We supply welding equipment to steel fabricators. Their welders turn heavy machine frames by crane, which is slow and unsafe, so we want to offer a welding positioner that lifts, tilts and turns the work.

1. It carries 5,000 kg, with the load's centre up to 300 mm above the table's face and 200 mm off the turning axis, in every position that it allows.
2. The level table comes down to 1.2 m or less for loading and rises to at least 2.1 m. A full lift takes at most 80 s.
3. Fully raised, the table tilts from 20° back to 105° forward of level. A full tilt takes at most 4 minutes.
4. It turns endlessly both ways, at any steady speed from 0.06 to 0.45 rpm.
5. Frames 3 m long are supported and clamped at both ends, along either of two crossing directions. Customers keep their M20 T-nuts, which need slots 22 mm wide with an undercut of 38 × 18 mm.
6. Welding current of 500 A at 35% duty returns from the turning table by a path of its own.
7. The load stays put if power or a supply line fails. The table can't be driven into floor or machine. Emergency stops are on the machine and in the operator's hand, up to 8 m away.
8. Supply: 400 V three-phase with neutral and earth, 50 Hz, 16 A.
9. The base and all that stands with it fit on 5 × 3.2 m of concrete floor, which may be drilled. A 6.3 t crane lifts the machine, without oil, in one piece.
10. It works indoors among grinding dust and spatter. Lift and tilt angles can be read with the power off. Wearing parts are greased and changed in place.
11. We expect to sell 20 a year, at a middle price: sturdy and repairable, without luxuries.

**Design reasoning**

**What the load does**

Five tonnes is 49 kN. Its centre lies 300 above the face, and I expect about 240 from tilt axis to face, so it stands 540 above the tilt axis and 200 to one side. With the table on edge, the turning drive must hold 49 × 0.2 = 9.8 kN·m. Near 120° forward, the tilt must hold 49 × (0.54 × 0.87 + 0.2 × 0.5) = 28 kN·m, and table and head add about 3.

**Boom or column**

A column would lift the table straight, but it must stand clear of the table's sweep. At 1.5 m, half a 3 m frame, plus the load's 0.2 m, the payload alone puts 83 kN·m on the carriage, or 83 kN on each of two roller sets 1 m apart, running on machined ways. A boom needs only bored pivots. I accept that its tip travels on an arc and that the table's angle follows the boom, so the operator tilts as he lifts.

The boom is 2,560 long, with its pivot 425 above the floor. From 9.5° to 40° the level table stands between 425 + 2,560 sin 9.5° + 240 = 1,088 and 2,311. At the top the tilt axis is at 2,071, so arms whose corners sweep a radius of 1,781 clear the floor by 290 when the table is on edge.

**Lift**

With the boom low and the table tipped forward as far as allowed, the load and the moving weight ask an estimated 222 kN·m. Two cylinders push 407 from the pivot there, so each gives 222 / 0.407 / 2 = 273 kN. For a lift in 80 s, screws would need 545 kN × 2.6 mm/s = 1.4 kW at the nut, some 4.7 kW of motor at 30% efficiency. One 3 kW pump serves lift and tilt. With 150 bores at 20 MPa the pair gives 707 kN. At the top the lever shrinks to 370, which still leaves 261 kN·m; I rate the lift at 255. The eyes are GE80 spherical bearings, good for 400 kN.

The pivot pins are 85 across, hardened 42CrMo4 in phosphor bronze bushes. Each takes about 245 kN over 85 × 65, or 44 MPa, so they have grease ways and dust seals.

Each side of the boom is a tapering box girder of 10 mm S355: two webs between flanges 100 wide. With the load off to one side, a girder carries 43 kN at its tip. At the first cross beam, 1.65 m back, that is 71 kN·m on a section 460 deep, or 67 MPa. With the tilt cylinders' push it comes to about 75 kN·m and 71 MPa.

**Tilt**

Two cylinders of 110 bore, 70 rod and 1,245 stroke run under the boom from its root to the head. Their crank of 642 gives 150° of tilt, but the levers fall to 173 at the back end and 155 at the front. Even on the rod side, 2 × 113 kN × 0.155 = 35 kN·m, against the 31 needed. A relief valve at 13 MPa limits each one's push to 124 kN.

**Turning**

A 1.5 kW motor on an inverter drives a double worm gearbox of 400:1, then a 24-tooth pinion on a slewing ring of 168 teeth, 2,800:1 in all. At 53% efficiency the motor's 10.1 N·m becomes 15 kN·m. Load, friction and starting ask about 10.9. At the inverter's limit the gearbox bears 2,440 of its 2,670 N·m.

The pinion overhangs, so I give its shaft a spherical roller bearing of its own. At the rated load this takes 33 kN and leaves 9 to the gearbox. An eccentric housing sets the backlash. Module 6 is the largest that we hob.

**A table for 3 m frames**

A 3 m disc 25 thick would weigh 1,390 kg in its top plate alone. A star, 3,500 from tip to tip, has 4.1 m² of face, or 805 kg, and holds frames along either direction. Each arm is a pair of prongs, each with a T-slot. If a 3 m frame rests on one pair of arms with its centre 200 off, the worse arm takes 28 kN, or 14 kN a prong. Where the prong's windows begin, 673 from the centre, that gives about 58 MPa.

The star is larger than our cutting beds, so it is welded from a hub and eight prongs. The 30 plate is faced to 25, and slotted, after welding and stress relief, which removes the distortion.

**Current, oil and control**

Four copper-graphite brushes of 160 A each run on a brass track under the hub. A 95 mm² cable leads from them to a socket on the base.

Counterbalance valves are screwed to the cylinders, so a burst hose can't drop the load. Hoses loop between the lift cylinders. Motor cables run inside a girder and hang in a bow at the tip, with slack for the whole tilt.

Cams work the zone switches and the lift's end switches; bolt heads on the head's side work the tilt's. Below 22.5° of boom the head tilts only 36° from the boom's line, and below 36° only 72°. This keeps the prongs 60 off floor and base. A cam's lobe permits a move, so a lost cam or lead stops it. A lost bolt doesn't; the tilt then runs on about a degree to its cylinders' ends, with the prongs still 50 over the boom.

**Making and assembling twenty a year**

Castings would need patterns for few pieces. I use cut plate, sawn sections and turned bosses in S355, welded, stress relieved and then bored. Base, boom, head and table exceed our mill, so a contractor does that machining; it costs transport and time. Cylinders, ring, gearbox, motors, valves and electrical units are bought.

The power unit, control box and lift cylinders go on the base first. Then come the boom, the head with its drive, the tilt cylinders, and the table, whose ring screws go in from above. Shims take up the weldments' scatter. For service, the brushes come out downward and a hood slides off the pinion.

**Check against the brief**

1. Load: lift and tilt meet it by calculation, and so does turning once it runs. From rest, worms lose more: the load then needs 10.9 / (1.1 × 10.1 × 2.8) = 35% efficiency, which the gearbox's maker must confirm, or the motor must grow. The boom's 71 MPa is a fifth of S355's yield, but weld fatigue is still to be worked out. The slewing ring's own rating is still to be confirmed, and the whole is to be proved by a load test.
2. Height: met, 1,088 to 2,311. Lift time: the full stroke takes 7.95 litres, 68 s at 7 l/min. But from 9.5° to 40° with the table kept level, one pump must give 7.4 + 1.8 litres, which takes 79 s. That is too near 80 to call met, so its delivery must be confirmed or raised before release. At the bottom, level lies only half a degree inside the tilt's range.
3. Tilt: met, 30° back to 120° forward with the boom at 39°, and 119° forward at 40°. A full stroke takes 23.7 litres, 203 s. Lower down, the zones allow much less.
4. Turning: endless, and 1,420 / 2,800 = 0.51 rpm at the top. Steadiness at 0.06 rpm is to be tested.
5. Clamping: met; the slots are 22 wide over 38 × 18, and their outer entries lie 1,690 from the centre, beyond a centred frame's end at 1,500.
6. Current: met by rating, at 600 A for the socket and 640 A for the brushes. The ring isn't insulated, so what strays through it is to be measured.
7. Safety: holding valves, a spring brake, two emergency stops and a pendant on 10 m of cable meet it for the bare table. Work that overhangs the star isn't sensed, and the operator must watch it. So lift, tilt and turn each run only while he holds a button or pedal. These spring back and nothing latches them, so valves and inverter stop the move when he lets go.
8. Supply: met, at about 13 A.
9. Floor: met, 4.37 × 2.89 m. The load hangs ahead of the sole plate that takes the lift thrust, so the base must be anchored; I estimate 56 kN on each rear anchor, whose type and depth must still be worked out for the floor. Mass: my tally of the pieces comes to about 5.4 t dry. That suits the crane, but the lift in one piece is missed: it needs lugs, whose size and places have to be worked out from the centre of gravity so that the slings clear the table. Weight and slinging are then to be tested.
10. Dust, service and reading: seals and filters are fitted, with bellows on the tilt rods, and the pivots are greased in place. Spatter isn't answered yet: the fabric bellows and rubber hoses need spatter-proof covers. Brushes and pivot bushes are changed in place too. The pinion draws upward, so the table must come off first; the buyer must be asked whether that will do. If not, the drive seat's bore must grow from 140 to over the pinion's 156, to let it out downward. A flange would let a root bush bear on 70 instead of 65, but then the boom or head must come out to change it. So the bushes are plain, with loose thrust rings beside them, and draw outward once boom and head are propped and the pin is out. Both angles have mechanical pointers, on scales with figures. The lift's reads the boom's angle. The tilt's counts from the boom's line, and its marks take in both ends, 9° and 159°; less the lift's reading, it gives the table's angle from level.
11. Price: not costed, which must be done before release. The processes suit 20 a year.

I haven't yet drawn the lifting lugs or the spatter covers in the model that follows. They and the other open points above hold up its release.

design.py (build123d, millimetres) builds the pieces and their assembly, and ends with product, the parts list, where each made piece names the folder of its shop programs. Part 1 of 5:

FILE: design.py
"""Three-axis hydraulic welding positioner, 5 t, with a star table."""

import math
from collections import defaultdict

from build123d import *


# Axes. The lift axis stands over the origin, and the boom points to +x.
PIVOT_Z = 425  # lift axis above the floor
BOOM_L = 2560  # lift axis to tilt axis
FACE_Z = 240  # tilt axis to the table's face
BOOM_A, TILT_A, TURN_A = 37, 42, -18
BOOM_RANGE = (9.5, 40)  # table height 1,090 to 2,310
TILT_RANGE = (9, 159)  # from the boom's line: 30 back to 120 forward from level with the boom at 39; the table's angle follows the boom's
ZONES = ((22.5, 36), (36, 72))  # under each boom angle the head tilts only so far from the boom's line, which keeps the prongs 60 off floor and base
PAYLOAD = 5000  # kg, 300 above the face and 200 off the axis

# Fits
GAP = 0.1  # fit-up play of a weld round a curved edge
CUT_PLAY = 1  # root gap, where that edge is plasma-cut
RUN = 0.08  # a pin is this much under its bore
PRESS = 0.09  # a bush is this much over its seat, and its bore over size: pressing closes both
LEAD = 1  # lead-in chamfer
PLATE = 10  # webs, flanges and walls
LUG_T = 25
PITCH = {3: 0.5, 4: 0.7, 5: 0.8, 6: 1, 8: 1.25, 10: 1.5, 12: 1.75, 16: 2, 20: 2.5, 24: 3}  # ISO 261 coarse
CLEAR = {3: 3.2, 4: 4.5, 5: 5.5, 6: 6.6, 8: 9, 10: 11, 12: 13.5, 16: 17.5, 20: 22, 24: 25}  # ISO 273

# Base
PAD_T = 30
RAIL_H, RAIL_W, RAIL_T = 180, 100, 15  # channel, boxed by a web on its inner side
RAIL_WEB_T, LEG_WEB_T, WEB_RECESS = 25, 10, 15  # thicknesses
RAIL_Y = 875  # outer face
RAIL_TOP = PAD_T + RAIL_H
REAR_X, KINK_X = -250, 1620
SPLAY = 16
LEG_L = 1800  # front ends
CROSS_X = 1245
GUSSET = 140
SOLE_X, SOLE_W, SOLE_Y = 920, 220, 975
SILL_X, SILL_TOP, SILL_T, SILL_DECK_T = 990, 150, 25, 12  # box that takes the lift cylinders' thrust to the rails
SILL_PLAY = 1  # round a rail's flanges; it clears the round that the plasma leaves
SILL_FRONT, SILL_Y, SILL_TAIL = 1220, 860, 400  # its floor runs back under each rail
PAD_CORNER = 20
KINK_PAD, KINK_PAD_AT, KINK_ANCHOR = (340, 330), (1665, 810), (-60, 125)
FOOT_PAD, FOOT_ANCHOR, REAR_PAD_X = (200, 270), 100, -150
ANCHOR_M = 24  # in service the base is anchored; each rear anchor takes 56 kN at the rated load
CHEEK_TOP, CHEEK_R, CHEEK_X, CHEEK_SLOPE = 790, 300, 230, 72  # CHEEK_X: where the round begins
CHEEK_Y, CHEEK_T, RIM_T = 845, 30, 15  # CHEEK_Y: the web's outer face
CHEEK_BOSS_L = 77
RIB_BACK, RIB_CORNER = 840, 50  # centre rib

# Boom
ROOT_R, NOSE_R, TOP_SLOPE = 100, 120, 8
GIRDER_Y, FLANGE_W = 715, 100  # middle and width of the flanges
WEB_IN, WEB_OUT = 675, 725  # outside faces of a girder's two webs
FLANGE_LAP = 150  # straight run of a rolled flange up to the lower flange
BEAM_H, BEAM_W, BEAM_T, BEAM_R = 200, 100, 8, 16
BEAM_AT = (700, 1405)  # along the deck
DECK_T, DECK_START = 5, 10
BRACE_W, BRACE_H, BRACE_T, BRACE_R, BRACE_A, BRACE_Y = 80, 60, 5, 10, 40, 70
TUBE_D, TUBE_T, TUBE_Y = 150, 20, 617  # root tube
TUBE_SPIGOT, TUBE_BEVEL = (108, 25), 18  # each root boss enters the tube, and is bevelled for a weld through the whole wall
BORE_RELIEF = (87, 5)  # behind the pin's seat, where the boring head runs out
COLLAR_R = 95  # ribs and lugs round the root tube
RIB_KNEE = ((120, -30), (250, 170))  # front edge of a lift rib
CABLE_HOLE = 60
CABLE_IN, CABLE_OUT = (230, 40), (1780, -50)  # cable way through a girder; it ends outside the head's sweep
WEB_GLAND_AT, WEB_GLAND_M = (2170, -58), 16
HOSE_D, WELD_D, MOTOR_D = 17, 18, 10  # DN10 hose; 95 mm2 cable; the turn motor's two cables
CLIP_T, CLIP_W, CLIP_FOOT, CLIP_HOLE, CLIP_M, CLIP_DEEP = 1, 12, 14, 8, 5, 12
LEAD_CLIP = ((2250, -62), 180, MOTOR_D)  # place, heading and size of a clip: this one holds the tilt switches' leads
WEB_CLIPS = (((1950, -50), 45, WELD_D), ((1915, -15), 45, MOTOR_D), ((1885, 15), 45, MOTOR_D))  # where the bows to the head begin
SIDE_CLIPS = (((110, -45), 90, WELD_D), ((110, 45), 90, WELD_D))  # hold the welding return flat on the head's side

# Main pivots
ROOT_PIN, ROOT_BUSH, ROOT_BOSS = 85, 100, 150
TIP_PIN, TIP_BUSH, TIP_BOSS, HEAD_BOSS = 80, 95, 190, 120
THRUST_T, THRUST_LIP, END_PLAY = 5, 25, 0.5  # a loose ring beside each bush, which is plain and so draws outward
SHIM_T, SHIM_LIP = 4, 20  # a pack of 1 to 8 at each thrust ring takes up the weldments' scatter
SEAL_W, SEAL_WALL, SEAL_PRESS, SEAL_LIP = 6, 1.5, 0.25, 1.6  # dust seal to ISO 6194, free: over its bore and under its pin
GROOVE_W, GROOVE_DEEP = 5, 1.5  # grease groove
TIP_BOSS_L, HEAD_BOSS_Y = 70, 520
LOCK_M, LOCK_AT, LOCK_SPOT, LOCK_SINK, LOCK_DEEP = 16, 34, 28, 4, 35  # locking screw
SPINDLE_D, SPINDLE_M, SPINDLE_DEEP = 28, 8, 14  # carries a pointer or a cam
DOWEL_D, DOWEL_L, DOWEL_DEEP, DOWELS_AT = 4, 16, 9, ((-10, 0), (10, 0))  # two spring pins clock each cam
ROOT_OUT, TIP_OUT = 16, 33  # its end beyond the cheek, and beyond the girder's web
NIPPLE_M, NIPPLE_PITCH, NIPPLE_DEEP, NIPPLE_R, WAY_D = 10, 1, 8, 30, 8
CHEEK_IN = RAIL_Y - RAIL_W
RAIL_IN = CHEEK_IN + WEB_RECESS
GIRDER_IN = GIRDER_Y - FLANGE_W / 2
ROOT_BOSS_L = CHEEK_IN - THRUST_T - END_PLAY - SHIM_T - TUBE_Y
HEAD_BOSS_L = GIRDER_IN - THRUST_T - END_PLAY - SHIM_T - HEAD_BOSS_Y
ROOT_PIN_L, ROOT_PIN_END = CHEEK_IN + CHEEK_BOSS_L + 3 - TUBE_Y, CHEEK_Y + ROOT_OUT - TUBE_Y
TIP_PIN_L, TIP_PIN_END = GIRDER_IN + TIP_BOSS_L - 2 - HEAD_BOSS_Y, WEB_OUT + TIP_OUT - HEAD_BOSS_Y
ROOT_BUSH_L, TIP_BUSH_L = CHEEK_BOSS_L - SEAL_W - LEAD, TIP_BOSS_L - 2
ROOT_WAY_Z = CHEEK_IN + ROOT_BUSH_L / 2 - TUBE_Y
TIP_WAY_Z = TIP_BUSH_L / 2

# Indicators and limit switches
CAP_D, CAP_PCD, CAP_M, CAP_DEEP, CAP_A, CAP_NIPPLE = 200, 150, 10, 20, 60, 65
SCALE_T, TICK_W, TICK_DEEP = 2, 0.5, 0.3
SCALE_R, SCALE_ARC, SCALE_M, SCALE_SCREWS = (315, 370), (0, 62), 5, (3, 59)
SCALE_TICKS = range(6, 57, 2)
DIAL_R, DIAL_HUB, DIAL_A, DIAL_SLOT = 105, 15, 154, (20, 165)
DIAL_TICKS = range(5, 176, 5)
DIAL_ZERO = 170  # the tick that stands for the boom's line; the tilt counts back from it
TICK_IN, SCALE_DEEP = 3, 12
TICK_L = (8, 14)  # plain ticks, and those at each ten degrees
FIGURE, FIGURE_BAND = (4, 7, 6), 10  # width, height and pitch of a figure
STROKES = dict(a=(0, 1), b=(1, 0.5), c=(1, -0.5), d=(0, -1), e=(-1, -0.5), f=(-1, 0.5), g=(0, 0))  # in half widths and half heights
FIGURES = ("abcdef", "bc", "abdeg", "abcdg", "bcfg", "acdfg", "acdefg", "abc", "abcdefg", "abcdfg")  # the strokes of 0 to 9
POINTER_T, POINTER_HUB, POINTER_W, POINTER_TIP = 4, 14, 18, 25
LIFT_POINTER, TILT_POINTER = (320, 0), (92, 245)  # length, and angle from the boom
CAM_R, CAM_T, CAM_HUB = 100, 10, 20  # a cam's lobe allows a move, so a lost cam or lead stops it
LIFT_LOBE, LIFT_POSTS = 40, range(65, 360, 90)  # low, high, and the two zones
ZONE_LOBE, ZONE_EDGE = 80, 180 + (ZONES[0][1] + ZONES[1][1]) / 2
POST_W, POST_R = 40, 135
ROOT_SWITCH, TIP_SWITCH = (out + CAM_T / 2 for out in (ROOT_OUT, TIP_OUT))  # level with the cams
SWITCH_D, SWITCH_PITCH, SWITCH_L, SWITCH_GAP = 18, 1, 60, 3
SWITCH_RUN_ON = 5  # a switch lets go when a lobe's edge is this far past its axis
TILT_SWITCHES, TILT_SWITCH_L = ((300, 181), (180, 205)), 90  # back and front, from the tilt axis; they reach through the near girder
DOG_M, DOG_HEAD = 16, (24, 10)  # each sees the head of a bolt in the head's side
TAG_T, TAG_R = 1, 3
BOOM_TAG, BOOM_TAG_AT = (540, 160), (1520, 90)
CHEEK_TAG, CHEEK_TAG_AT = (185, 105), (-130, 705)

# Cylinders, each drawn along x from its rear eye, with pipe and valve at -z
LIFT_Y, LIFT_FOOT = 540, (880, 140)
LIFT_EYE = (340, 225)  # on the boom
TILT_Y = 360
TILT_FOOT = (180, 20)  # on the boom
TILT_EYE = (630, -125)  # on the head
LIFT_BALL = dict(d=80, out=120, wide=80, race=52, sphere=105, eye=80, eye_w=65, neck=100)  # GE80 LO to ISO 12240-1, 400 kN; the rated load puts 275 on it
TILT_BALL = dict(d=63, out=95, wide=63, race=40, sphere=83, eye=65, eye_w=50, neck=85)  # GE63 LO
LIFT = dict(tube=180, bore=150, rod=85, length=620, closed=803, stroke=225, valve=340, neck=130, ball=LIFT_BALL)
TILT = dict(tube=133, bore=110, rod=70, length=1520, closed=1750, stroke=1245, valve=480, neck=90, ball=TILT_BALL)  # its rod eye is set to 5 either way, and clamped
NECK_W = 100
ELBOW_A = {"Lift": 145, "Tilt": 135}  # the elbows point to the foot and the machine's middle; the lift hoses pass under the tilt cylinders
CYL_END, CYL_GLAND, SEAL_PLAY = 35, 75, 0.2
CUFF_D, CUFF_L = 104, 25  # seats of the bellows
PIPE_D, PIPE_OUT, PIPE_STUB, PORT = 16, 20, 85, 36
VALVE, VALVE_PAD, VALVE_M, VALVE_SCREWS = (120, 70, 55), 14, 8, (96, 48)
VALVE_PORTS, PORT_M, PORT_PITCH, PORT_DEEP = (-20, 20), 16.66, 1.337, 12  # G3/8
ELBOW_H, ELBOW_L = 42, 60
BELLOWS_D, BELLOWS_ROOT, BELLOWS_T, BELLOWS_FOLDS = 122, 80, 1, 40  # closes to 134 and opens to 1,800; the stroke asks 140 to 1,385
RACE_PRESS = 0.03  # the eye's bore is M7
FORK_PLAY = 1  # on each side of a ball
PIN_TAIL, PIN_NOSE = 12, 24  # a pin's ends, beyond its fork
KEEPER, KEEPER_T, KEEPER_NOTCH, KEEPER_M = (36, 90), 8, 7.5, 10
KEEPER_HOLES = ((18, -30), (18, 30))  # from the floor of the pin's notch
KEEPER_PLAY = 0.3

# Head. Its z runs along the table's axis, from the tilt axis.
HEAD_Y, HEAD_TOP, HEAD_BOTTOM = 640, 75, -65
HEAD_FRONT, HEAD_SIDE = 535, (-380, 415)  # HEAD_SIDE: ends of the side plates
HEAD_REAR = -765
SIDE_T, WALL_T, SIDE_BULGE = 30, 12, 85
HEAD_RIB_X, HEAD_RIB_T = 90, 20
DRIVE_BAY = (80, 290)  # opening in the bottom plate
BAY_WALL_Y = 300  # middles of the walls that close the bay's sides
MOTOR_NOTCH = -20  # top of the rear rib's notch
HEAD_CABLE, RETURN_HOLE, RIB_HOLE_Y = (0, -460), (150, -555), -150
FORK_ROOT = -60
HEAD_H = HEAD_TOP - HEAD_BOTTOM
HEAD_IN = HEAD_Y - SIDE_T

# Slewing ring and its drive
MODULE, RING_TEETH, PINION_TEETH, BACKLASH = 6, 168, 24, 0.1  # 7:1, at the largest module that is hobbed here
HOB_FILLET = ((0, 0.36), (0.08, 0.18), (0.27, 0.06))  # the round that a hob leaves at a tooth's foot, in modules
RING_Z, RING_H, RING_STEP = 90, 60, 8
RING_BORE, RING_RACE, RING_OD, RING_SLIT, RING_BALL = 690, 820, 976, 4, 22
RING_BOLTS, INNER_PCD, INNER_M, OUTER_PCD, OUTER_M, OUTER_DEEP = 18, 740, 16, 900, 20, 40
BOLT_START = 10  # the first table screw, from the arm
SEAT_D, SEAT_T, SEAT_HOLE = 810, 30, 200
SEAT_WINDOW, SEAT_SPOKE = (170, 300), 70
SPIGOT_PLAY, RING_PLAY, SEAT_PLAY = 0.4, 0.2, 0.03  # the spigots of the table, the ring and the gearbox
PINION_A = 190
PINION_R = MODULE * (RING_TEETH + PINION_TEETH) / 2
PINION_Z, PINION_HUB, PINION_NOSE, PINION_RECESS = (96, 148), 80, (70, 2), (72, 140)
PINION_BORE, SHRINK = 58, 0.08  # the pinion goes on at 200 C, and then holds 4,200 N m without its key
DRIVE_D, DRIVE_T, DRIVE_BORE, DRIVE_PLAY = 260, 30, 140, 0.1
HOUSING_D, HOUSING_T, HOUSING_LIP, HOUSING_HOLES = 250, 20, (100, 4), 16
ECCENTRIC = 0.4  # the housing is turned in its seat, hole by hole, until the mesh has 0.2 of play at the ring's high spot
DRIVE_PCD, DRIVE_M, DRIVE_SPIGOT, DRIVE_STEP, DRIVE_SINK = 215, 12, 180, 5, (20, 13)
DRIVE_Z = HEAD_TOP - DRIVE_T - HOUSING_T
BEARING, BEARING_Z = (60, 110, 34), 56  # BS2-2212, 166 kN static; the pinion, 50 above its middle, puts 33 kN on it and 9 on the gearbox
CIRCLIP, CIRCLIP_PLAY, CIRCLIP_GAP = (114, 96, 4), 0.15, 14  # DIN 472, 110 x 4, as seated
SHAFT_D, SHAFT_Z, SHAFT_M, SHAFT_DEEP = 50, (-140, 139), 12, 28
COLLAR, SHAFT_FILLET = (70, 8), 8
PINION_KEY, WHEEL_KEY = (16, 10, 45, 6, 114), (14, 9, 140, 5.5, -60)  # DIN 6885: width, height, length, depth, middle
KEY_PLAY, SHAFT_PLAY = 0.3, 0.03
END_WASHER = (70, 8)
WEDGE_WASHER = (19.5, 13, 2)  # DIN 25201-4, a pair for M12
WORM_RATIO = 20
MAIN = dict(centres=150, case=170, wide=185, wheel=122, worm=27.5, hub=75, mouth=90)  # RV150
FIRST = dict(centres=75, case=86, wide=120, wheel=58, worm=16.5, y=255, flange=112)  # RV075
MOTOR_90 = dict(flange=200, bolts=165, hole=12, spigot=130, shaft=24, end=50, body=174, length=225, cowl=150)  # IEC 90L B5
MOTOR_100 = dict(flange=250, bolts=215, hole=14.5, spigot=180, shaft=28, end=60, body=194, length=215, cowl=100)  # IEC 100L B5
MOTOR_FLANGE_T, MOTOR_SPIGOT_H, MOTOR_NECK, TERMINAL_BOX = 11, 3.5, 36, (98, 46)
BRAKE = (128, 48)
GUARD_R, GUARD_T, GUARD_TOP, GUARD_END = 520, 3, 163, 8.3
HOOD_R, HOOD_END, HOOD_PLAY = 95, 57, 2  # the hood slides off over the pinion, to grease the teeth
GUARD_TAB, GUARD_M, GUARD_EAR = (62, 30), 8, 50
BAND_TABS, HOOD_TABS = (225, 315, 45, 135), (PINION_A - 90, PINION_A + 90)

# Welding return. Link plate, springs and brushes come out downward as one
HOLDER_D, HOLDER_H, HOLDER_PCD, HOLDER_M = 270, 55, 240, 8
WASHER_M8 = (16, 8.4, 1.6)  # ISO 7089
BRUSH_D, BRUSH_L, BRUSH_R, BRUSH_BORE, TAIL_HOLE = 32, 32, 46, 32.5, 18
SPRING_D, SPRING_WIRE, SPRING_FREE, SPRING_COILS = 31, 2, 58, 5  # 29 N on a new brush
TRACK_D, TRACK_T, TRACK_BORE, TRACK_PCD, TRACK_M = 200, 12, 40, 170, 8
LINK, LINK_T, LINK_M = (110, 160), 12, 12
LINK_SCREWS, LINK_SCREW_M, LINK_DEEP = ((-42, 0), (42, 0)), 6, 30  # the screws hold for 28, and the springs are slack after 22
TAIL_D, TAIL_M, TAIL_GRID = 6, 8, (86, 136)  # each pigtail's lug has a screw of its own
TAIL_LUG, TAIL_LUG_L, TAIL_BARREL = (16, 8.4, 3), 18, (9, 20)  # angled, 16 mm2
WELD_LUG, WELD_LUG_L, WELD_LUG_D = (26, 13, 5), 60, 19  # DIN 46235, 95 mm2

# Table. It is welded from a hub and eight prongs, as the shop's beds are smaller than the star
HUB = 1250
TIP_R, TAPER_R = 1750, 1420
PRONG_Y, PRONG_W, PRONG_TIP = 230, 296, 200
TOP_STOCK, TOP_T, FRAME_T, SKIN_T = 30, 25, 40, 8  # face and slots are milled on the welded, stress-relieved table
TOP_BEVEL, FRAME_BEVEL = 23, 20  # weld grooves under a prong's root, drawn without their weld metal
SLOT_W, CAVITY_W, CAVITY_H = 22, 38, 18  # neck and undercut to DIN 650, for M20
ENTRY_D, ENTRY_IN, ENTRY_OUT, SLOT_END = 55, 362, 1690, 1728
WIDE_ENTRY_D, WIDE_ENTRY = 80, 368  # also lets a ring screw through
ACCESS_D = 34
FRAME_WALL, SKIN_INSET, SKIN_START = 28, 9, 500
FRAME_WINDOW, FRAME_SPOKE, WINDOW_R = (140, 320), 45, 15
FRAME_DISC = GUARD_R + 30  # the frame is solid over the gear guard, and keeps fingers from the mesh
TABLE_SEAT, TABLE_SEAT_T = (780, 990), 30
GUARD_RING = (994, 1080)  # flush with the skins, it leaves a gap of 4 over the guard all round
FRAME_Z = FACE_Z - TOP_T - FRAME_T
TABLE_SPIGOT_H = RING_Z + RING_H - FRAME_Z + TABLE_SEAT_T
HOLDER_Z = HEAD_TOP - PLATE + SEAT_T
SPRING_L = FRAME_Z - TRACK_T - BRUSH_L - HOLDER_Z

# Power unit
TANK, TANK_AT, TANK_Z = (600, 800, 570), (-645, -360), 100
TANK_T, TANK_BEND, TANK_FLOOR_T = 4, 6, 5
FOOT_D, FOOT_T, FOOT_INSET = 60, 5, 100
STAY_W, STAY_T, STAY_L, STAY_Y, STAY_Z, STAY_M = 100, 10, 300, (-600, -120), 420, 10
LID_LAP, LID_T, LID_M, GASKET_T = 32, 12, 8, 2
LID_GAP = WASHER_M8[2]  # the lid is drawn down on washers, and squeezes the gasket by 20%
LID_Z = TANK_Z + TANK[2] + PLATE + LID_GAP + LID_T
PUMP_AT, BELL_H, PUMP_HOLE, PUMP_M = (-90, 80), 95, 170, 12  # on the lid, from its middle
COOLER, COOLER_AT, COOLER_FEET, COOLER_SCREWS = (250, 130, 260), (-110, -335), 50, (290, 90)
FILTER_D, FILTER_L, FILTER_X = 76, 210, 60
MANIFOLD_AT, MANIFOLD_FOOT, MANIFOLD_SCREWS = (70, -130), (130, 150, 12), (100, 120)
MANIFOLD_POST, MANIFOLD_TOP = (70, 80, 155), (100, 280, 115)
SOLENOID_Z, SOLENOID_BODY = (62, 122), (46, 70, 44)
SOLENOID_SCREWS = ((-15.5, -20.25), (15.5, -20.25), (-16.25, 20.25), (16.25, 20.25))  # ISO 4401-03
UNIT_M = 8
FILLER_AT, FILLER_M = (150, 280), 24
RETURN_AT, RETURN_L, OIL_HOLE = (-190, -200), 450, 40  # the manifold's inlet reaches through the lid
HATCH_AT, HATCH_D, HATCH_T, HATCH_PCD, HATCH_HOLE = (-180, 290), 200, 6, 175, 150
DRAIN_AT, DRAIN_M, DRAIN_BOSS, DRAIN_RING = (-240, 0), 24, (60, 15), (29, 24.2, 2)
GAUGE_AT, GAUGE, GAUGE_PITCH, GAUGE_M, GAUGE_STUD = (250, -130), (40, 165, 18), 127, 12, 18  # on the tank's back
DIAL_PORT, DIAL_PORT_Z = (13.16, 12, 1.337), 60  # G1/4, for the pressure gauge
SPLITTER_AT, SPLITTER, SPLITTER_ROWS, SPLITTER_SCREWS = (140, 200), (60, 240, 45), (-66, -22, 22, 66), 105
NIPPLE_L = 30  # hose nipples
HOSE_BEND = 100  # hose DN10 to EN 857 2SC, whose least radius is 90

# Control box on the rear wall
BOX, BOX_AT, BOX_T, BOX_BEND, BOX_FLOOR_T = (600, 520, 200), (530, 500), 2, 3, 5
BOX_TAB, BOX_TAB_T, BOX_M = 40, 8, 6
VENT, VENT_AT, VENT_PITCH, VENTS = (200, 10), (620, 690), 22, 5
COVER_VENT, COVER_LAP, COVER_GAP, COVER_SEAL = (0, -170), 6, 2, (14, 3)  # the cover seats on its tabs, and squeezes the foam by a third
VENT_FILTER, FILTER_SCREWS, FILTER_M, FILTER_DEEP = (240, 130, 15), (224, 114), 5, 12
WALL_CABLE, WELD_SOCKET_AT, WELD_SOCKET_M = (300, 300), (140, 470), 24
LANES_PCD, LANE_D, MOTOR_LANES = 42, 5, ((7, 0), (-7, 0))  # each cable has a sealed hole of its own
INVERTER, BREAKER, CONTACTOR, SAFETY, SUPPLY = (130, 190, 150), (54, 90, 76), (45, 125, 95), (22.5, 100, 120), (115, 215, 30)
DIN_RAIL, DIN_AT, DIN_T, DIN_LIP, DIN_BARB, DIN_SCREWS = (150, 35, 7.5), (578, 500), 1, 4, 0.6, 120  # EN 60715 TH35
ON_RAIL = {BREAKER: 615, CONTACTOR: 560, SAFETY: 520}
ON_WALL = {INVERTER: (730, 470), SUPPLY: (330, 630)}
DEVICE_AT = {**ON_WALL, **{size: (y, DIN_AT[1]) for size, y in ON_RAIL.items()}}
DEVICE_M, DEVICE_EAR, BOARD_M = 5, 10, 3
BOARD, BOARD_T, BOARD_AT, BOARD_HOLES, STANDOFF_H = (250, 130), 1.6, (365, 425), (240, 120), 10
GLAND_M, GLAND_PITCH, GLAND_X = 20, 1.5, (-240, -170, -100, -30)
SOCKET_M, SOCKET_X, THREAD_L = 25, (40, 110, 180), 9
STOP_AT, STOP_HOLE = (-180, 150), 22.3
MAIN_SWITCH_Z, PENDANT_Z, PENDANT = 450, 210, (90, 320, 65)  # on the box's far side, above its floor
MAGNET, MAGNETS_AT = (40, 6), ((0, -100), (0, 100))  # in the pendant's back
EARTH_AT = dict(mains=(620, 300), head=(560, 300), boom=(500, 300), cover=(740, 300), tank=(20, 740),
                inverter=(780, 330), supply=(450, 690), pump=(590, 345), fan=(530, 345))  # on the rear wall
HEAD_EARTH, BOOM_EARTH, COVER_EARTH, LID_EARTH, EARTH_M = (0, 450), (230, -50), (-200, -100), (240, 340), 6
LUG_L, TAG_THICK = 22, 0.8  # earth lug and its lock washer
TERMINAL_Y = 48  # the board's two rows of terminal blocks
SWITCHES = ("lift low", "lift high", "lift zone 1", "lift zone 2", "tilt zone 1", "tilt zone 2", "tilt back", "tilt front")
TERMINALS = {**{name: (100 - 20 * k, -TERMINAL_Y) for k, name in enumerate(("brake", *SWITCHES, "lift valve", "tilt valve"))},
             **{name: (x, TERMINAL_Y) for name, x in {"supply": 105, "safety": 72, "stop": 35, "pendant stop": 3, "pendant": -36, "contactor": -73, "inverter": -101}.items()}}

# Grease nipple M10x1, DIN 71412 A
GREASE_NIPPLE_D = 10  # thread, major diameter
GREASE_NIPPLE_DEEP = 5.5  # length of the thread
GREASE_NIPPLE_AF = 11  # hexagon, across flats
GREASE_NIPPLE_BODY = 3  # height of the hexagon
GREASE_NIPPLE_ANGLE = 0  # the head's lean from the thread's axis
GREASE_NIPPLE_Z = 3  # height at which the head's axis leaves the thread's
GREASE_NIPPLE_OUT = 0  # along the head's axis to its foot
GREASE_NIPPLE_HEAD = 6.5  # diameter of the head's bead, which the coupler grips


def polar(radius, angle, centre=(0, 0)):
    return centre[0] + radius * math.cos(math.radians(angle)), centre[1] + radius * math.sin(math.radians(angle))


def tan(angle):
    return math.tan(math.radians(angle))


def circle_of(pcd, count, start=0):
    return [polar(pcd / 2, start + 360 * k / count) for k in range(count)]


def grid_of(across, along, centre=(0, 0)):
    return [(centre[0] + a * across / 2, centre[1] + b * along / 2) for a in SIDES for b in SIDES]


SIDES = (-1, 1)
UP = (Align.CENTER, Align.CENTER, Align.MIN)
DOWN = (Align.CENTER, Align.CENTER, Align.MAX)
ALONG_X, ALONG_Y = (0, 90, 0), (90, 0, 0)
TIP = (BOOM_L, 0)
PINION_AT = polar(PINION_R, PINION_A)
DRIVE_AT = (PINION_AT[0], PINION_AT[1] + ECCENTRIC)

# The way that each edge of a girder faces
TOP_N, REAR_N = 90 - TOP_SLOPE, 180 - BOOM_A
BOTTOM_N = 270 - math.degrees(math.asin((NOSE_R - ROOT_R) / BOOM_L))


def girder_corner(under_top=0, inside_rear=0):
    """Where a girder's top and rear edges meet."""
    (ax, ay), (bx, by) = polar(1, TOP_N), polar(1, REAR_N)
    a, b = NOSE_R - under_top + ax * BOOM_L, ROOT_R - inside_rear
    return (a * by - b * ay) / (ax * by - ay * bx), (ax * b - bx * a) / (ax * by - ay * bx)


def on_deck(along, down):
    """A point of the boom, measured from that corner."""
    return polar(-down, TOP_N, polar(along, -TOP_SLOPE, girder_corner()))


def cheek_foot(inset, z):
    """Where the cheek's slope, moved in by inset, comes down to z."""
    x, top = polar(CHEEK_R - inset, 90 - CHEEK_SLOPE, (CHEEK_X, CHEEK_TOP - CHEEK_R))
    return x + (top - z) / tan(CHEEK_SLOPE), z


# Bent strips: straight legs, the angle of each bend, inside radius, thickness, width
RIM_START = cheek_foot(RIM_T, RAIL_TOP)
RIM = ([math.dist(RIM_START, polar(CHEEK_R - RIM_T, 90 - CHEEK_SLOPE, (CHEEK_X, CHEEK_TOP - CHEEK_R))), CHEEK_X - REAR_X], [CHEEK_SLOPE], CHEEK_R - RIM_T, RIM_T, RAIL_W)
TOP_FLANGE = ([FLANGE_LAP, math.dist(polar(NOSE_R - PLATE, TOP_N, TIP), girder_corner(PLATE))], [TOP_N + 360 - BOTTOM_N], NOSE_R - PLATE, PLATE, FLANGE_W)
ROOT_FLANGE = ([math.dist(girder_corner(PLATE + GAP), polar(ROOT_R, REAR_N)), FLANGE_LAP], [BOTTOM_N - REAR_N], ROOT_R - PLATE, PLATE, FLANGE_W)
BACK_L = ROOT_FLANGE[0][0]  # the back plate closes the boom's rear down to the root tube
LOWER_FLANGE_L = math.dist(polar(ROOT_R, BOTTOM_N), polar(NOSE_R, BOTTOM_N, TIP)) - 2 * (FLANGE_LAP + GAP)
GUARD_BAND = ([0, 0], [180 - GUARD_END], GUARD_R, GUARD_T, GUARD_TOP - HEAD_TOP)
GUARD_HOOD = ([0, 0], [360 - 2 * HOOD_END], HOOD_R, GUARD_T, GUARD_TOP - HEAD_TOP)
TANK_LEG = TANK[1] / 2 - TANK_BEND - TANK_T - GAP / 2
TANK_SHELL = ([TANK_LEG, TANK[0] - 2 * (TANK_BEND + TANK_T), TANK_LEG], [90, 90], TANK_BEND, TANK_T, TANK[2])
BOX_LEG = BOX[1] - BOX_BEND - BOX_T
BOX_HOOD = ([BOX_LEG, BOX[0] - 2 * (BOX_BEND + BOX_T), BOX_LEG], [90, 90], BOX_BEND, BOX_T, BOX[2])

# Sawn lengths, with the mitres at their two ends
RAIL_WEB_AT, LEG_WEB_AT = (RAIL_Y - RAIL_IN - t / 2 for t in (RAIL_WEB_T, LEG_WEB_T))  # middles, from the outer face
RAIL_WEB = (KINK_X - REAR_X + RAIL_WEB_AT * tan(SPLAY / 2), 0, SPLAY / 2)
LEG_WEB = (LEG_L + LEG_WEB_AT * tan(SPLAY / 2), -SPLAY / 2, 0)
WALL_MID = WALL_T / 2
CORNER_Y = HEAD_Y - WALL_MID * math.sqrt(2)  # where a corner wall's middle meets a side plate
FRONT_CUT, REAR_CUT = HEAD_FRONT - WALL_MID - HEAD_SIDE[1], HEAD_SIDE[0] - HEAD_REAR - WALL_MID
FRONT_WALL, REAR_WALL = (2 * (CORNER_Y - FRONT_CUT), 22.5, -22.5), (2 * (CORNER_Y - REAR_CUT), 22.5, -22.5)
FRONT_CORNER, REAR_CORNER = (FRONT_CUT * math.sqrt(2), 22.5, -45), (REAR_CUT * math.sqrt(2), 45, -22.5)
BAY_WALL_X = -HEAD_RIB_X - HEAD_RIB_T / 2  # from the rear rib's back to a corner wall
BAY_WALL = (BAY_WALL_X - HEAD_SIDE[0] + HEAD_Y - WALL_T * math.sqrt(2) - BAY_WALL_Y, 0, 45)
BRACE = ((BEAM_AT[1] - BEAM_AT[0] - BEAM_W) / polar(1, BRACE_A)[0], BRACE_A, BRACE_A)
STAY_H = REAR_X - PLATE - TANK_AT[0] - TANK[0] / 2

# The grease way of a tip boss runs from under the cap's nipple to the bush's groove
TIP_WAY_A = math.degrees(math.atan2(CAP_NIPPLE - TIP_BUSH / 2, TIP_BOSS_L - TIP_WAY_Z))
TIP_WAY_L = math.hypot(CAP_NIPPLE - TIP_BUSH / 2, TIP_BOSS_L - TIP_WAY_Z) + 2 * GROOVE_W

# Hole patterns
INNER_SCREWS, DRIVE_SCREWS, MOTOR_SCREWS = circle_of(INNER_PCD, RING_BOLTS), circle_of(DRIVE_PCD, 8, 22.5), circle_of(MOTOR_90["bolts"], 4, 45)
HOLDER_SCREWS, BRUSHES_AT, TRACK_SCREWS = circle_of(HOLDER_PCD, 4, 45), circle_of(2 * BRUSH_R, 4, 45), circle_of(TRACK_PCD, 4)
CAP_SCREWS = circle_of(CAP_PCD, 4, 45)
RING_SCREWS = circle_of(OUTER_PCD, RING_BOLTS, BOLT_START)
ACCESS_HOLES = [(x, y) for x, y in RING_SCREWS if abs(abs(y) - PRONG_Y) > SLOT_W]
GUARD_SCREWS = [polar(GUARD_R + GUARD_T + GAP + GUARD_EAR, a) for a in BAND_TABS] + [polar(HOOD_R + GUARD_T + GAP + GUARD_EAR, a, PINION_AT) for a in HOOD_TABS]
GEARBOX_SCREWS = [(x, y) for x, y in DRIVE_SCREWS if math.hypot(PINION_AT[0] + x, PINION_AT[1] + y) > GUARD_R + DRIVE_SINK[0]]  # those that a key reaches with ring and table in place
MANIFOLD_HOLES = [(MANIFOLD_POST[0] / 2, -y, z + x) for z in SOLENOID_Z for x, y in SOLENOID_SCREWS]
SCALE_HOLES = [polar(SCALE_R[1] - 12, a) for a in SCALE_SCREWS]
LID_SCREWS = [(a * (TANK[0] + LID_LAP + 4) / 2, y * TANK[1] / 3) for a in SIDES for y in (-1, 0, 1)] + grid_of(TANK[0] / 2, TANK[1] + LID_LAP + 4)
PUMP_SCREWS = [polar(MOTOR_100["bolts"] / 2, a, PUMP_AT) for a in range(45, 360, 90)]
UNIT_SCREWS = grid_of(*COOLER_SCREWS, COOLER_AT) + grid_of(*MANIFOLD_SCREWS, MANIFOLD_AT)
STAY_SCREWS = [(y, STAY_Z + s * STAY_L / 3) for y in STAY_Y for s in SIDES]
SPLITTER_HOLES = [(SPLITTER_AT[0], SPLITTER_AT[1] + s * SPLITTER_SCREWS) for s in SIDES]
DEVICE_SCREWS = [(y, z + s * (size[1] + DEVICE_EAR + 2) / 2) for size, (y, z) in ON_WALL.items() for s in SIDES]
DIN_HOLES = [(DIN_AT[0] + s * DIN_SCREWS / 2, DIN_AT[1]) for s in SIDES]
BOARD_POSTS = grid_of(*BOARD_HOLES) + [(0, s * BOARD_HOLES[1] / 2) for s in SIDES]
BOARD_SCREWS = [(BOARD_AT[0] + x, BOARD_AT[1] + y) for x, y in BOARD_POSTS]
LANES = dict(zip(("head", "boom", *SWITCHES), circle_of(LANES_PCD, 10)))
HATCH_SCREWS = [polar(HATCH_PCD / 2, a, HATCH_AT) for a in range(0, 360, 60)]
GAUGE_HOLES = [(GAUGE_AT[0], GAUGE_AT[1] + s * GAUGE_PITCH / 2) for s in SIDES]
TAIL_SCREWS = grid_of(*TAIL_GRID)
TILT_SWITCH_AT = [polar(r, a, TIP) for r, a in TILT_SWITCHES]
DOGS = [polar(r, a + end + s * math.degrees(DOG_HEAD[0] / 2 / r)) for (r, a), end, s in zip(TILT_SWITCHES, TILT_RANGE, SIDES)]  # each trips as its edge comes to the switch's axis
COVER_SCREWS = grid_of(BOX[0] - BOX_TAB - 2 * BOX_T, BOX[1] - 3 * BOX_TAB)


def fork_y(ball):
    """The middles of a fork's two plates."""
    return [s * (ball["wide"] / 2 + FORK_PLAY + LUG_T / 2) for s in SIDES]


def fork_half(ball):
    return fork_y(ball)[1] + LUG_T / 2


def notch(ball):
    """From a pin's axis to the floor of its notch."""
    return ball["d"] / 2 - KEEPER_NOTCH


def keeper_holes(eye, angle, ball):
    """The keeper's two screws beside a pin."""
    return [polar(y, angle + 90, polar(notch(ball) + x, angle, eye)) for x, y in KEEPER_HOLES]


def clip_holes(*clips):
    return [polar(d / 2 + CLIP_HOLE, heading - 90, at) for at, heading, d in clips]


EYE_ON_BOOM = polar(TILT_EYE[1], 90 - BOOM_A - TILT_A, polar(TILT_EYE[0], -BOOM_A - TILT_A, TIP))
EYE_ON_BASE = polar(LIFT_EYE[1], 90 + BOOM_A, polar(LIFT_EYE[0], BOOM_A, (0, PIVOT_Z)))
TILT_OPEN, LIFT_OPEN = math.dist(TILT_FOOT, EYE_ON_BOOM), math.dist(LIFT_FOOT, EYE_ON_BASE)
KEEPER_A = dict(base=0, rib=0, lug=180, fork=90)  # the side of its pin on which each keeper lies


# Features and sections that several pieces share

def tapped(d, depth, pitch=None):
    """A blind thread down -z from each location, over its pilot hole."""
    pitch = pitch or PITCH[d]
    Cylinder(d / 2, depth, align=DOWN, mode=Mode.SUBTRACT)
    Cylinder((d - pitch) / 2, depth + 3 * pitch, align=DOWN, mode=Mode.SUBTRACT)


def holes(points, d):
    with Locations(*points):
        Circle(d / 2, mode=Mode.SUBTRACT)


def fit_up_hole(at, d):
    """A hole for a round that is welded in. Three flats, which the fitter dresses, centre it and keep the root gap."""
    with BuildSketch() as hole:
        with Locations(at):
            Circle(d / 2 + CUT_PLAY)
            RegularPolygon(d / 2 + GAP, 3, major_radius=False, mode=Mode.INTERSECT)
    return hole.sketch


def sector(inner, outer, start, end):
    with BuildSketch() as shape:
        with BuildLine():
            CenterArc((0, 0), outer, start, end - start)
            CenterArc((0, 0), inner, start, end - start)
            Line(polar(inner, start), polar(outer, start))
            Line(polar(inner, end), polar(outer, end))
        make_face()
    return shape.sketch


def round_end(before, centre, radius, after):
    """From a point, anticlockwise round a circle, to the next point: two tangents and an arc."""
    def touch(point, way):
        toward = math.degrees(math.atan2(point[1] - centre[1], point[0] - centre[0]))
        return toward + way * math.degrees(math.acos(radius / math.dist(point, centre)))
    start, end = touch(before, 1), touch(after, -1)
    Line(before, polar(radius, start, centre))
    CenterArc(centre, radius, start, (end - start) % 360)
    Line(polar(radius, end, centre), after)


def bent_strip(legs, angles, radius, t, width):
    """A strip that starts along x with its outside on z = 0, and bends up."""
    with BuildPart() as strip:
        with BuildSketch(Plane.XZ):
            at, heading = (0, 0), 0
            for leg, angle in zip(legs, [*angles, 0]):
                if leg:
                    with Locations(Location(at, heading)):
                        Rectangle(leg, t, align=Align.MIN)
                at = polar(leg, heading, at)
                if angle:
                    centre = polar(radius + t, heading + 90, at)
                    with Locations(centre):
                        add(sector(radius, radius + t, heading - 90, heading - 90 + angle))
                    heading += angle
                    at = polar(radius + t, heading - 90, centre)
        extrude(amount=width / 2, both=True)
    return strip.part


def channel(w, h, wall):
    with BuildSketch(Plane.YZ) as section:
        Rectangle(w, h, align=(Align.CENTER, Align.MIN))
        with Locations((0, wall)):
            Rectangle(w - 2 * wall, h, align=(Align.CENTER, Align.MIN), mode=Mode.SUBTRACT)
    return section.sketch


def box_section(w, h, wall, r):
    with BuildSketch(Plane.YZ) as section:
        RectangleRounded(w, h, r)
        RectangleRounded(w - 2 * wall, h - 2 * wall, r - wall, mode=Mode.SUBTRACT)
    return section.sketch


def flat_bar(w, h):
    with BuildSketch(Plane.YZ) as section:
        Rectangle(w, h)
    return section.sketch


def sawn(section, length, start=0, end=0, bevel=False):
    """A length along x; its ends are mitred across y, or bevelled across z."""
    def cut(x, angle):
        return Plane((x, 0, 0), z_dir=(1, 0, -tan(angle)) if bevel else (1, -tan(angle), 0))
    with BuildPart() as bar:
        extrude(section, amount=2 * length, both=True)
        split(bisect_by=cut(0, start), keep=Keep.TOP)
        split(bisect_by=cut(length, end), keep=Keep.BOTTOM)
    return bar.part


def flat(length, width, t):
    with BuildPart() as plate:
        Box(length, width, t, align=UP)
    return plate.part


def pad(size, anchors):
    with BuildPart() as plate:
        with BuildSketch() as outline:
            Rectangle(*size)
            chamfer(outline.vertices(), PAD_CORNER)
            if anchors:
                holes(anchors, CLEAR[ANCHOR_M])
        extrude(amount=PAD_T)
    return plate.part


def sleeve(outside, bore, length):
    """A turned boss with a lead-in at both ends of its bore."""
    with BuildPart() as boss:
        Cylinder(outside / 2, length, align=UP)
        Cylinder(bore / 2, length, align=UP, mode=Mode.SUBTRACT)
        chamfer(boss.edges().filter_by(GeomType.CIRCLE), LEAD)
    return boss.part


def locking_boss(outside, bore, length):
    with BuildPart() as boss:
        add(sleeve(outside, bore, length))
        with Locations(Location((outside / 2, 0, LOCK_AT), ALONG_X)):
            Cylinder(LOCK_SPOT / 2, LOCK_SINK, align=DOWN, mode=Mode.SUBTRACT)
            Cylinder(CLEAR[LOCK_M] / 2, outside / 2, align=DOWN, mode=Mode.SUBTRACT)
    return boss.part


def plain_bush(outside, bore, length):
    with BuildPart() as bush:
        add(sleeve(outside + PRESS, bore + PRESS, length))
        with Locations((0, 0, length / 2)):
            Cylinder(bore / 2 + GROOVE_DEEP, GROOVE_W, mode=Mode.SUBTRACT)
    return bush.part


def main_pin(d, length, end):
    with BuildPart() as pin:
        Cylinder((d - RUN) / 2, length, align=UP)
        chamfer(pin.edges().filter_by(GeomType.CIRCLE), 2 * LEAD)
        Cylinder(SPINDLE_D / 2, end, align=UP)
        with Locations((0, 0, end)):
            tapped(SPINDLE_M, SPINDLE_DEEP)
            with Locations(*DOWELS_AT):
                Cylinder(DOWEL_D / 2, DOWEL_DEEP, align=DOWN, mode=Mode.SUBTRACT)
        with Locations(Location((d / 2, 0, LOCK_AT), ALONG_X)):
            tapped(LOCK_M, LOCK_DEEP)
    return pin.part


def ticks(angles, radius, inward):
    with BuildSketch(Plane.XY.offset(SCALE_T)) as marks:
        for angle in angles:
            length = TICK_L[angle % 10 == 0]
            with Locations(Location(polar(radius + (-length if inward else length) / 2, angle), angle)):
                Rectangle(length, TICK_W)
    return marks.sketch


def figures(numbers, radius, turn):
    """Numbers in straight strokes that don't touch, each at its angle and turned from the radius."""
    tall, wide = [], []
    for angle, number in numbers.items():
        digits = str(number)
        for k, digit in enumerate(digits):
            for x, y in [STROKES[name] for name in FIGURES[int(digit)]]:
                at = ((k - (len(digits) - 1) / 2) * FIGURE[2] + x * FIGURE[0] / 2, y * FIGURE[1] / 2)
                (tall if x else wide).append(Pos(*polar(radius, angle)) * Rot(0, 0, angle + turn) * Pos(*at))
    with BuildSketch(Plane.XY.offset(SCALE_T)) as marks:
        with Locations(*tall):
            Rectangle(TICK_W, FIGURE[1] / 2 - 3 * TICK_W)
        with Locations(*wide):
            Rectangle(FIGURE[0] - 3 * TICK_W, TICK_W)
    return marks.sketch


def pointer(length):
    with BuildPart() as hand:
        with BuildSketch():
            Circle(POINTER_HUB)
            Polygon((0, -POINTER_W / 2), (length - POINTER_TIP, -POINTER_W / 3), (length, -1), (length, 1), (length - POINTER_TIP, POINTER_W / 3), (0, POINTER_W / 2), align=None)
            Circle(CLEAR[SPINDLE_M] / 2, mode=Mode.SUBTRACT)
        extrude(amount=POINTER_T)
    return hand.part


def name_plate(size):
    with BuildPart() as plate:
        with BuildSketch():
            RectangleRounded(*size, TAG_R)
        extrude(amount=TAG_T)
    return plate.part


def gear(teeth, phase=0):
    """Involute teeth, 20 degrees; the first lies at phase."""
    pitch = MODULE * teeth / 2
    base, root, tip = polar(pitch, 20)[0], pitch - 1.25 * MODULE, pitch + MODULE

    def half(r):
        pressure = math.acos(base / max(r, base))
        return math.degrees((math.pi * MODULE / 2 - BACKLASH) / (2 * pitch) + tan(20) - math.radians(20) - math.tan(pressure) + pressure)
    low = max(base, root)
    radii = [low + (tip - low) * k for k in (0, 0.1, 0.3, 0.65, 1)]
    foot = [(root + up * MODULE, half(root) + math.degrees(out * MODULE / root) * (low > root)) for up, out in HOB_FILLET]
    with BuildLine() as tooth:
        for s in SIDES:
            flank = [polar(r, s * half(r)) for r in radii]
            ThreePointArc(*flank[2:])
            ThreePointArc(*flank[:3])
            if low > root:
                ThreePointArc(*[polar(r, s * a) for r, a in foot])
                Line(polar(foot[-1][0], s * foot[-1][1]), flank[0])
        CenterArc((0, 0), tip, -half(tip), 2 * half(tip))
        CenterArc((0, 0), root, foot[0][1], 360 / teeth - 2 * foot[0][1])
    return Face(Wire([edge.rotate(Axis.Z, phase + 360 * k / teeth) for k in range(teeth) for edge in tooth.edges()]))


def keyway_top(bore, key):
    """From a hub's axis to the floor of its keyway."""
    return bore / 2 - key[3] + key[1] + KEY_PLAY


# Base

def make_rail():
    return sawn(channel(RAIL_H, RAIL_W, RAIL_T), KINK_X - REAR_X, end=SPLAY / 2, bevel=True)


def make_leg():
    return sawn(channel(RAIL_H, RAIL_W, RAIL_T), LEG_L, start=-SPLAY / 2, bevel=True)


def make_rail_web():
    return sawn(flat_bar(RAIL_H - 2 * RAIL_T, RAIL_WEB_T), *RAIL_WEB, bevel=True)


def make_leg_web():
    return sawn(flat_bar(RAIL_H - 2 * RAIL_T, LEG_WEB_T), *LEG_WEB, bevel=True)


def make_leg_cap():
    return flat(RAIL_H, RAIL_W, PLATE)


def make_cross_web():
    with BuildPart() as web:
        with BuildSketch():
            Rectangle(2 * CHEEK_IN - 2 * GAP, RAIL_H - 2 * PLATE)
            Rectangle(2 * RAIL_IN, RAIL_H - 2 * (RAIL_T + SILL_PLAY))  # tongues into the rails
        extrude(amount=PLATE)
    return web.part


def make_cross_flange():
    return flat(RAIL_W, 2 * CHEEK_IN, PLATE)


def make_gusset():
    with BuildPart() as gusset:
        with BuildSketch():
            Polygon((PLATE, 0), (GUSSET, 0), (GUSSET, PLATE), (PLATE, GUSSET), (0, GUSSET), (0, PLATE), align=None)
        extrude(amount=PLATE)
    return gusset.part


def make_sole_plate():
    with BuildPart() as sole:
        add(pad((SOLE_W, 2 * SOLE_Y), []))
        with BuildSketch(Plane.XY.shift_origin((-SOLE_X, 0, 0))):  # the sill's floor
            half = [(SILL_FRONT, SILL_Y), (SILL_TAIL, SILL_Y), (SILL_TAIL, CHEEK_IN), (SOLE_X - SOLE_W / 2, LIFT_Y)]
            Polygon(*half, *[(x, -y) for x, y in reversed(half)], align=None)
        extrude(amount=PAD_T)
    return sole.part


def make_sill_web():
    with BuildPart() as web:
        with BuildSketch():
            Rectangle(2 * (CHEEK_IN - SILL_PLAY), SILL_TOP - PAD_T, align=(Align.CENTER, Align.MAX))
            Rectangle(2 * RAIL_IN, SILL_TOP - PAD_T - RAIL_T - SILL_PLAY, align=(Align.CENTER, Align.MAX))  # tongues into the rails
        extrude(amount=SILL_T)
    return web.part


def make_sill_deck():
    return flat(CROSS_X - PLATE / 2 - SILL_X - SILL_T, 2 * RAIL_IN, SILL_DECK_T)


def make_kink_pad():
    return pad(KINK_PAD, [KINK_ANCHOR])


def make_foot_pad():
    return pad(FOOT_PAD, [(0, FOOT_ANCHOR)])


def make_cheek():
    inset = RIM_T + GAP
    with BuildPart() as cheek:
        with BuildSketch():
            with BuildLine():
                arc = CenterArc((CHEEK_X, CHEEK_TOP - CHEEK_R), CHEEK_R - inset, 90 - CHEEK_SLOPE, CHEEK_SLOPE)
                Polyline(arc @ 1, (REAR_X, CHEEK_TOP - inset), (REAR_X, RAIL_TOP), cheek_foot(inset, RAIL_TOP), arc @ 0)
            make_face()
            add(fit_up_hole((0, PIVOT_Z), ROOT_BOSS), mode=Mode.SUBTRACT)
        extrude(amount=CHEEK_T)
        with Locations(*[(x, PIVOT_Z + z, CHEEK_T) for x, z in SCALE_HOLES]):
            tapped(SCALE_M, SCALE_DEEP)
    return cheek.part


def make_cheek_rim():
    return bent_strip(*RIM)


def make_cheek_boss():
    return sleeve(ROOT_BOSS, ROOT_BUSH, CHEEK_BOSS_L)


def make_rear_wall():
    """Drawn as seen from the front: x is the machine's y."""
    with BuildPart() as wall:
        with BuildSketch():
            with Locations((0, PAD_T)):
                Rectangle(2 * RAIL_Y, CHEEK_TOP - PAD_T, align=(Align.CENTER, Align.MIN))
            with Locations(VENT_AT):
                with GridLocations(0, VENT_PITCH, 1, VENTS):
                    SlotOverall(*VENT, mode=Mode.SUBTRACT)
            with Locations(SPLITTER_AT):
                SlotCenterToCenter(2 * SPLITTER_ROWS[-1], PORT, rotation=90, mode=Mode.SUBTRACT)
            holes([WALL_CABLE], CABLE_HOLE)
            holes(STAY_SCREWS, CLEAR[STAY_M])
            holes(SPLITTER_HOLES, UNIT_M)
            holes(DEVICE_SCREWS + DIN_HOLES, DEVICE_M)
            holes(grid_of(*FILTER_SCREWS, VENT_AT), CLEAR[FILTER_M])
            holes(BOARD_SCREWS, BOARD_M)
            holes([WELD_SOCKET_AT], WELD_SOCKET_M)
            holes(EARTH_AT.values(), EARTH_M)
        extrude(amount=PLATE)
    return wall.part


def make_top_bar():
    return flat(RAIL_W, 2 * CHEEK_IN, RIM_T)


def base_rib_front():
    """The front of a lug or rib: over the sill, and under the cross member's top flange."""
    web, high = CROSS_X - PLATE / 2, RAIL_TOP - PLATE - 2
    return [(SILL_X, PAD_T), (SILL_X, SILL_TOP), (web, SILL_TOP), (web, high), (CROSS_X - RAIL_W, high)]


def make_base_lug():
    heel = (SOLE_X - SOLE_W / 2, PAD_T)
    with BuildPart() as lug:
        with BuildSketch():
            with BuildLine():
                Polyline(heel, *base_rib_front())
                round_end(base_rib_front()[-1], LIFT_FOOT, LIFT_BALL["eye"], heel)
            make_face()
            holes([LIFT_FOOT], LIFT_BALL["d"])
            holes(keeper_holes(LIFT_FOOT, KEEPER_A["base"], LIFT_BALL), KEEPER_M)
        extrude(amount=LUG_T)
    return lug.part


def make_centre_rib():
    top = base_rib_front()[-1][1]
    with BuildPart() as rib:
        with BuildSketch():
            Polygon((RIB_BACK, PAD_T), *base_rib_front()[:-1], (RIB_BACK + RIB_CORNER, top), (RIB_BACK, top - RIB_CORNER), align=None)
        extrude(amount=LUG_T)
    return rib.part

# Boom

def girder_web(openings):
    inset = PLATE + GAP
    with BuildPart() as web:
        with BuildSketch():
            with BuildLine():
                root = CenterArc((0, 0), ROOT_R - inset, REAR_N, BOTTOM_N - REAR_N)
                nose = CenterArc(TIP, NOSE_R - inset, BOTTOM_N, TOP_N + 360 - BOTTOM_N)
                Line(root @ 1, nose @ 0)
                Polyline(nose @ 1, girder_corner(inset, inset), root @ 0)
            make_face()
            holes([(0, 0)], ROOT_BOSS + 2 * GAP)
            holes([TIP], TIP_BOSS + 2 * GAP)
            for points, d in openings:
                holes(points, d)
        extrude(amount=PLATE)
    return web.part


def make_outer_web():
    return girder_web([([WEB_GLAND_AT], WEB_GLAND_M), (TILT_SWITCH_AT, SWITCH_D), (clip_holes(LEAD_CLIP), CLIP_M)])


def make_inner_web():
    return girder_web([([CABLE_IN, CABLE_OUT], CABLE_HOLE), ([BOOM_EARTH], EARTH_M), (TILT_SWITCH_AT, SWITCH_D + 2 * LEAD), (clip_holes(*WEB_CLIPS), CLIP_M)])


def make_top_flange():
    return bent_strip(*TOP_FLANGE)


def make_root_flange():
    return bent_strip(*ROOT_FLANGE)


def make_lower_flange():
    return flat(LOWER_FLANGE_L, FLANGE_W, PLATE)


def make_root_boss():
    with BuildPart() as boss:
        add(locking_boss(ROOT_BOSS, ROOT_PIN, ROOT_BOSS_L))
        with BuildSketch(Plane.XZ):
            Polygon((ROOT_BOSS / 2 - TUBE_BEVEL, 0), (ROOT_BOSS / 2, 0), (ROOT_BOSS / 2, TUBE_BEVEL), align=None)
        revolve(axis=Axis.Z, mode=Mode.SUBTRACT)
        with Locations((0, 0, -TUBE_SPIGOT[1])):
            add(sleeve(TUBE_SPIGOT[0], BORE_RELIEF[0], TUBE_SPIGOT[1] + TUBE_BEVEL))
        Cylinder(BORE_RELIEF[0] / 2, BORE_RELIEF[1], align=UP, mode=Mode.SUBTRACT)
    return boss.part


def make_tip_boss():
    with BuildPart() as boss:
        add(sleeve(TIP_BOSS, TIP_BUSH, TIP_BOSS_L))
        with Locations(*[(x, y, TIP_BOSS_L) for x, y in CAP_SCREWS]):
            tapped(CAP_M, CAP_DEEP)
        with Locations(Location((CAP_NIPPLE, 0, TIP_BOSS_L), (0, TIP_WAY_A, 0))):
            Cylinder(GROOVE_W / 2, 2 * TIP_WAY_L, mode=Mode.SUBTRACT)  # grease way
    return boss.part


def make_root_tube():
    with BuildPart() as tube:
        with BuildSketch():
            Circle(TUBE_D / 2)
            Circle(TUBE_D / 2 - TUBE_T, mode=Mode.SUBTRACT)
        extrude(amount=2 * TUBE_Y)
    return tube.part


def make_cross_beam():
    return sawn(box_section(BEAM_W, BEAM_H, BEAM_T, BEAM_R), 2 * WEB_IN)


def make_brace():
    return sawn(box_section(BRACE_W, BRACE_H, BRACE_T, BRACE_R), *BRACE)


def make_deck():
    return flat(BEAM_AT[1] + BEAM_W / 2 - BEAM_R - DECK_START, 2 * (GIRDER_IN - GAP), DECK_T)


def make_back_plate():
    return flat(BACK_L, 2 * (GIRDER_IN - GAP), DECK_T)


def make_lift_rib():
    beam = BEAM_AT[0] - BEAM_W / 2
    low, high, back = on_deck(beam, PLATE + BEAM_H - BEAM_R), on_deck(beam, PLATE), girder_corner(PLATE, ROOT_R - COLLAR_R)
    with BuildPart() as rib:
        with BuildSketch():
            with BuildLine():
                round_end(back, (0, 0), COLLAR_R, RIB_KNEE[0])
                Line(*RIB_KNEE)
                round_end(RIB_KNEE[1], LIFT_EYE, LIFT_BALL["eye"], low)
                Polyline(low, high, back)
            make_face()
            add(fit_up_hole((0, 0), TUBE_D), mode=Mode.SUBTRACT)
            holes([LIFT_EYE], LIFT_BALL["d"])
            holes(keeper_holes(LIFT_EYE, KEEPER_A["rib"], LIFT_BALL), KEEPER_M)
        extrude(amount=LUG_T)
    return rib.part


def make_tilt_lug():
    reach, toward = math.hypot(*TILT_FOOT), math.degrees(math.atan2(TILT_FOOT[1], TILT_FOOT[0]))
    spread = math.degrees(math.acos((COLLAR_R - TILT_BALL["eye"]) / reach))
    with BuildPart() as lug:
        with BuildSketch():
            with BuildLine():
                collar = CenterArc((0, 0), COLLAR_R, toward + spread, 360 - 2 * spread)
                eye = CenterArc(TILT_FOOT, TILT_BALL["eye"], toward - spread, 2 * spread)
                Line(collar @ 1, eye @ 0)
                Line(eye @ 1, collar @ 0)
            make_face()
            add(fit_up_hole((0, 0), TUBE_D), mode=Mode.SUBTRACT)
            holes([TILT_FOOT], TILT_BALL["d"])
            holes(keeper_holes(TILT_FOOT, KEEPER_A["lug"], TILT_BALL), KEEPER_M)
        extrude(amount=LUG_T)
    return lug.part


# Pins, bushes and indicators

def make_root_bush():
    return plain_bush(ROOT_BUSH, ROOT_PIN, ROOT_BUSH_L)


def make_root_thrust_ring():
    return washer(ROOT_BUSH + THRUST_LIP, ROOT_PIN + SEAL_PLAY, THRUST_T)


def make_tip_thrust_ring():
    return washer(TIP_BUSH + THRUST_LIP, TIP_PIN + SEAL_PLAY, THRUST_T)


def make_tip_bush():
    with BuildPart() as bush:
        add(plain_bush(TIP_BUSH, TIP_PIN, TIP_BUSH_L))
        with Locations((0, 0, (TIP_BUSH_L - GROOVE_W) / 2)):
            add(washer(TIP_BUSH + THRUST_LIP, TIP_BUSH - 2 * GROOVE_DEEP, GROOVE_W), mode=Mode.SUBTRACT)  # takes the grease from the boss at any angle
        with Locations((0, 0, TIP_BUSH_L / 2)):
            Cylinder(GROOVE_W / 2 - LEAD, TIP_BUSH, rotation=ALONG_X, align=UP, mode=Mode.SUBTRACT)
    return bush.part


def make_root_pin():
    with BuildPart() as pin:
        add(main_pin(ROOT_PIN, ROOT_PIN_L, ROOT_PIN_END))
        with Locations((-NIPPLE_R, 0, ROOT_PIN_L)):
            tapped(NIPPLE_M, NIPPLE_DEEP, NIPPLE_PITCH)
            Cylinder(WAY_D / 2, ROOT_PIN_L - ROOT_WAY_Z + WAY_D, align=DOWN, mode=Mode.SUBTRACT)
        with Locations(Location((-NIPPLE_R, 0, ROOT_WAY_Z), ALONG_X)):
            Cylinder(GROOVE_W / 2, ROOT_PIN / 2, align=DOWN, mode=Mode.SUBTRACT)
    return pin.part


def make_tip_pin():
    return main_pin(TIP_PIN, TIP_PIN_L, TIP_PIN_END)


def eye_pin(ball):
    d, half = ball["d"], fork_half(ball)
    with BuildPart() as pin:
        with Locations((0, 0, -half - PIN_TAIL)):
            Cylinder((d - RUN) / 2, PIN_TAIL + 2 * half + PIN_NOSE, align=UP)
        chamfer(pin.edges().filter_by(GeomType.CIRCLE), 2 * LEAD)
        with Locations((notch(ball), 0, half + KEEPER_T / 2)):
            Box(d, d, KEEPER_T + 2 * KEEPER_PLAY, align=(Align.MIN, Align.CENTER, Align.CENTER), mode=Mode.SUBTRACT)
        with Locations((0, 0, half + PIN_NOSE)):
            tapped(NIPPLE_M, NIPPLE_DEEP, NIPPLE_PITCH)
            Cylinder(WAY_D / 2, half + PIN_NOSE + WAY_D, align=DOWN, mode=Mode.SUBTRACT)
        Cylinder(GROOVE_W / 2, d, rotation=ALONG_X, align=DOWN, mode=Mode.SUBTRACT)
    return pin.part


def make_cylinder_pin():
    return eye_pin(TILT_BALL)


def make_lift_pin():
    return eye_pin(LIFT_BALL)


def make_keeper():
    with BuildPart() as keeper:
        with BuildSketch():
            with Locations((KEEPER_PLAY, 0)):
                RectangleRounded(*KEEPER, TAG_R, align=(Align.MIN, Align.CENTER))
            holes(KEEPER_HOLES, CLEAR[KEEPER_M])
        extrude(amount=KEEPER_T)
    return keeper.part


def make_pivot_cap():
    with BuildPart() as cap:
        with BuildSketch():
            Circle(CAP_D / 2)
            holes([(0, 0)], SPINDLE_D + 1)
            holes(CAP_SCREWS, CLEAR[CAP_M])
            holes([(CAP_NIPPLE, 0)], NIPPLE_M)
        extrude(amount=PLATE)
    return cap.part
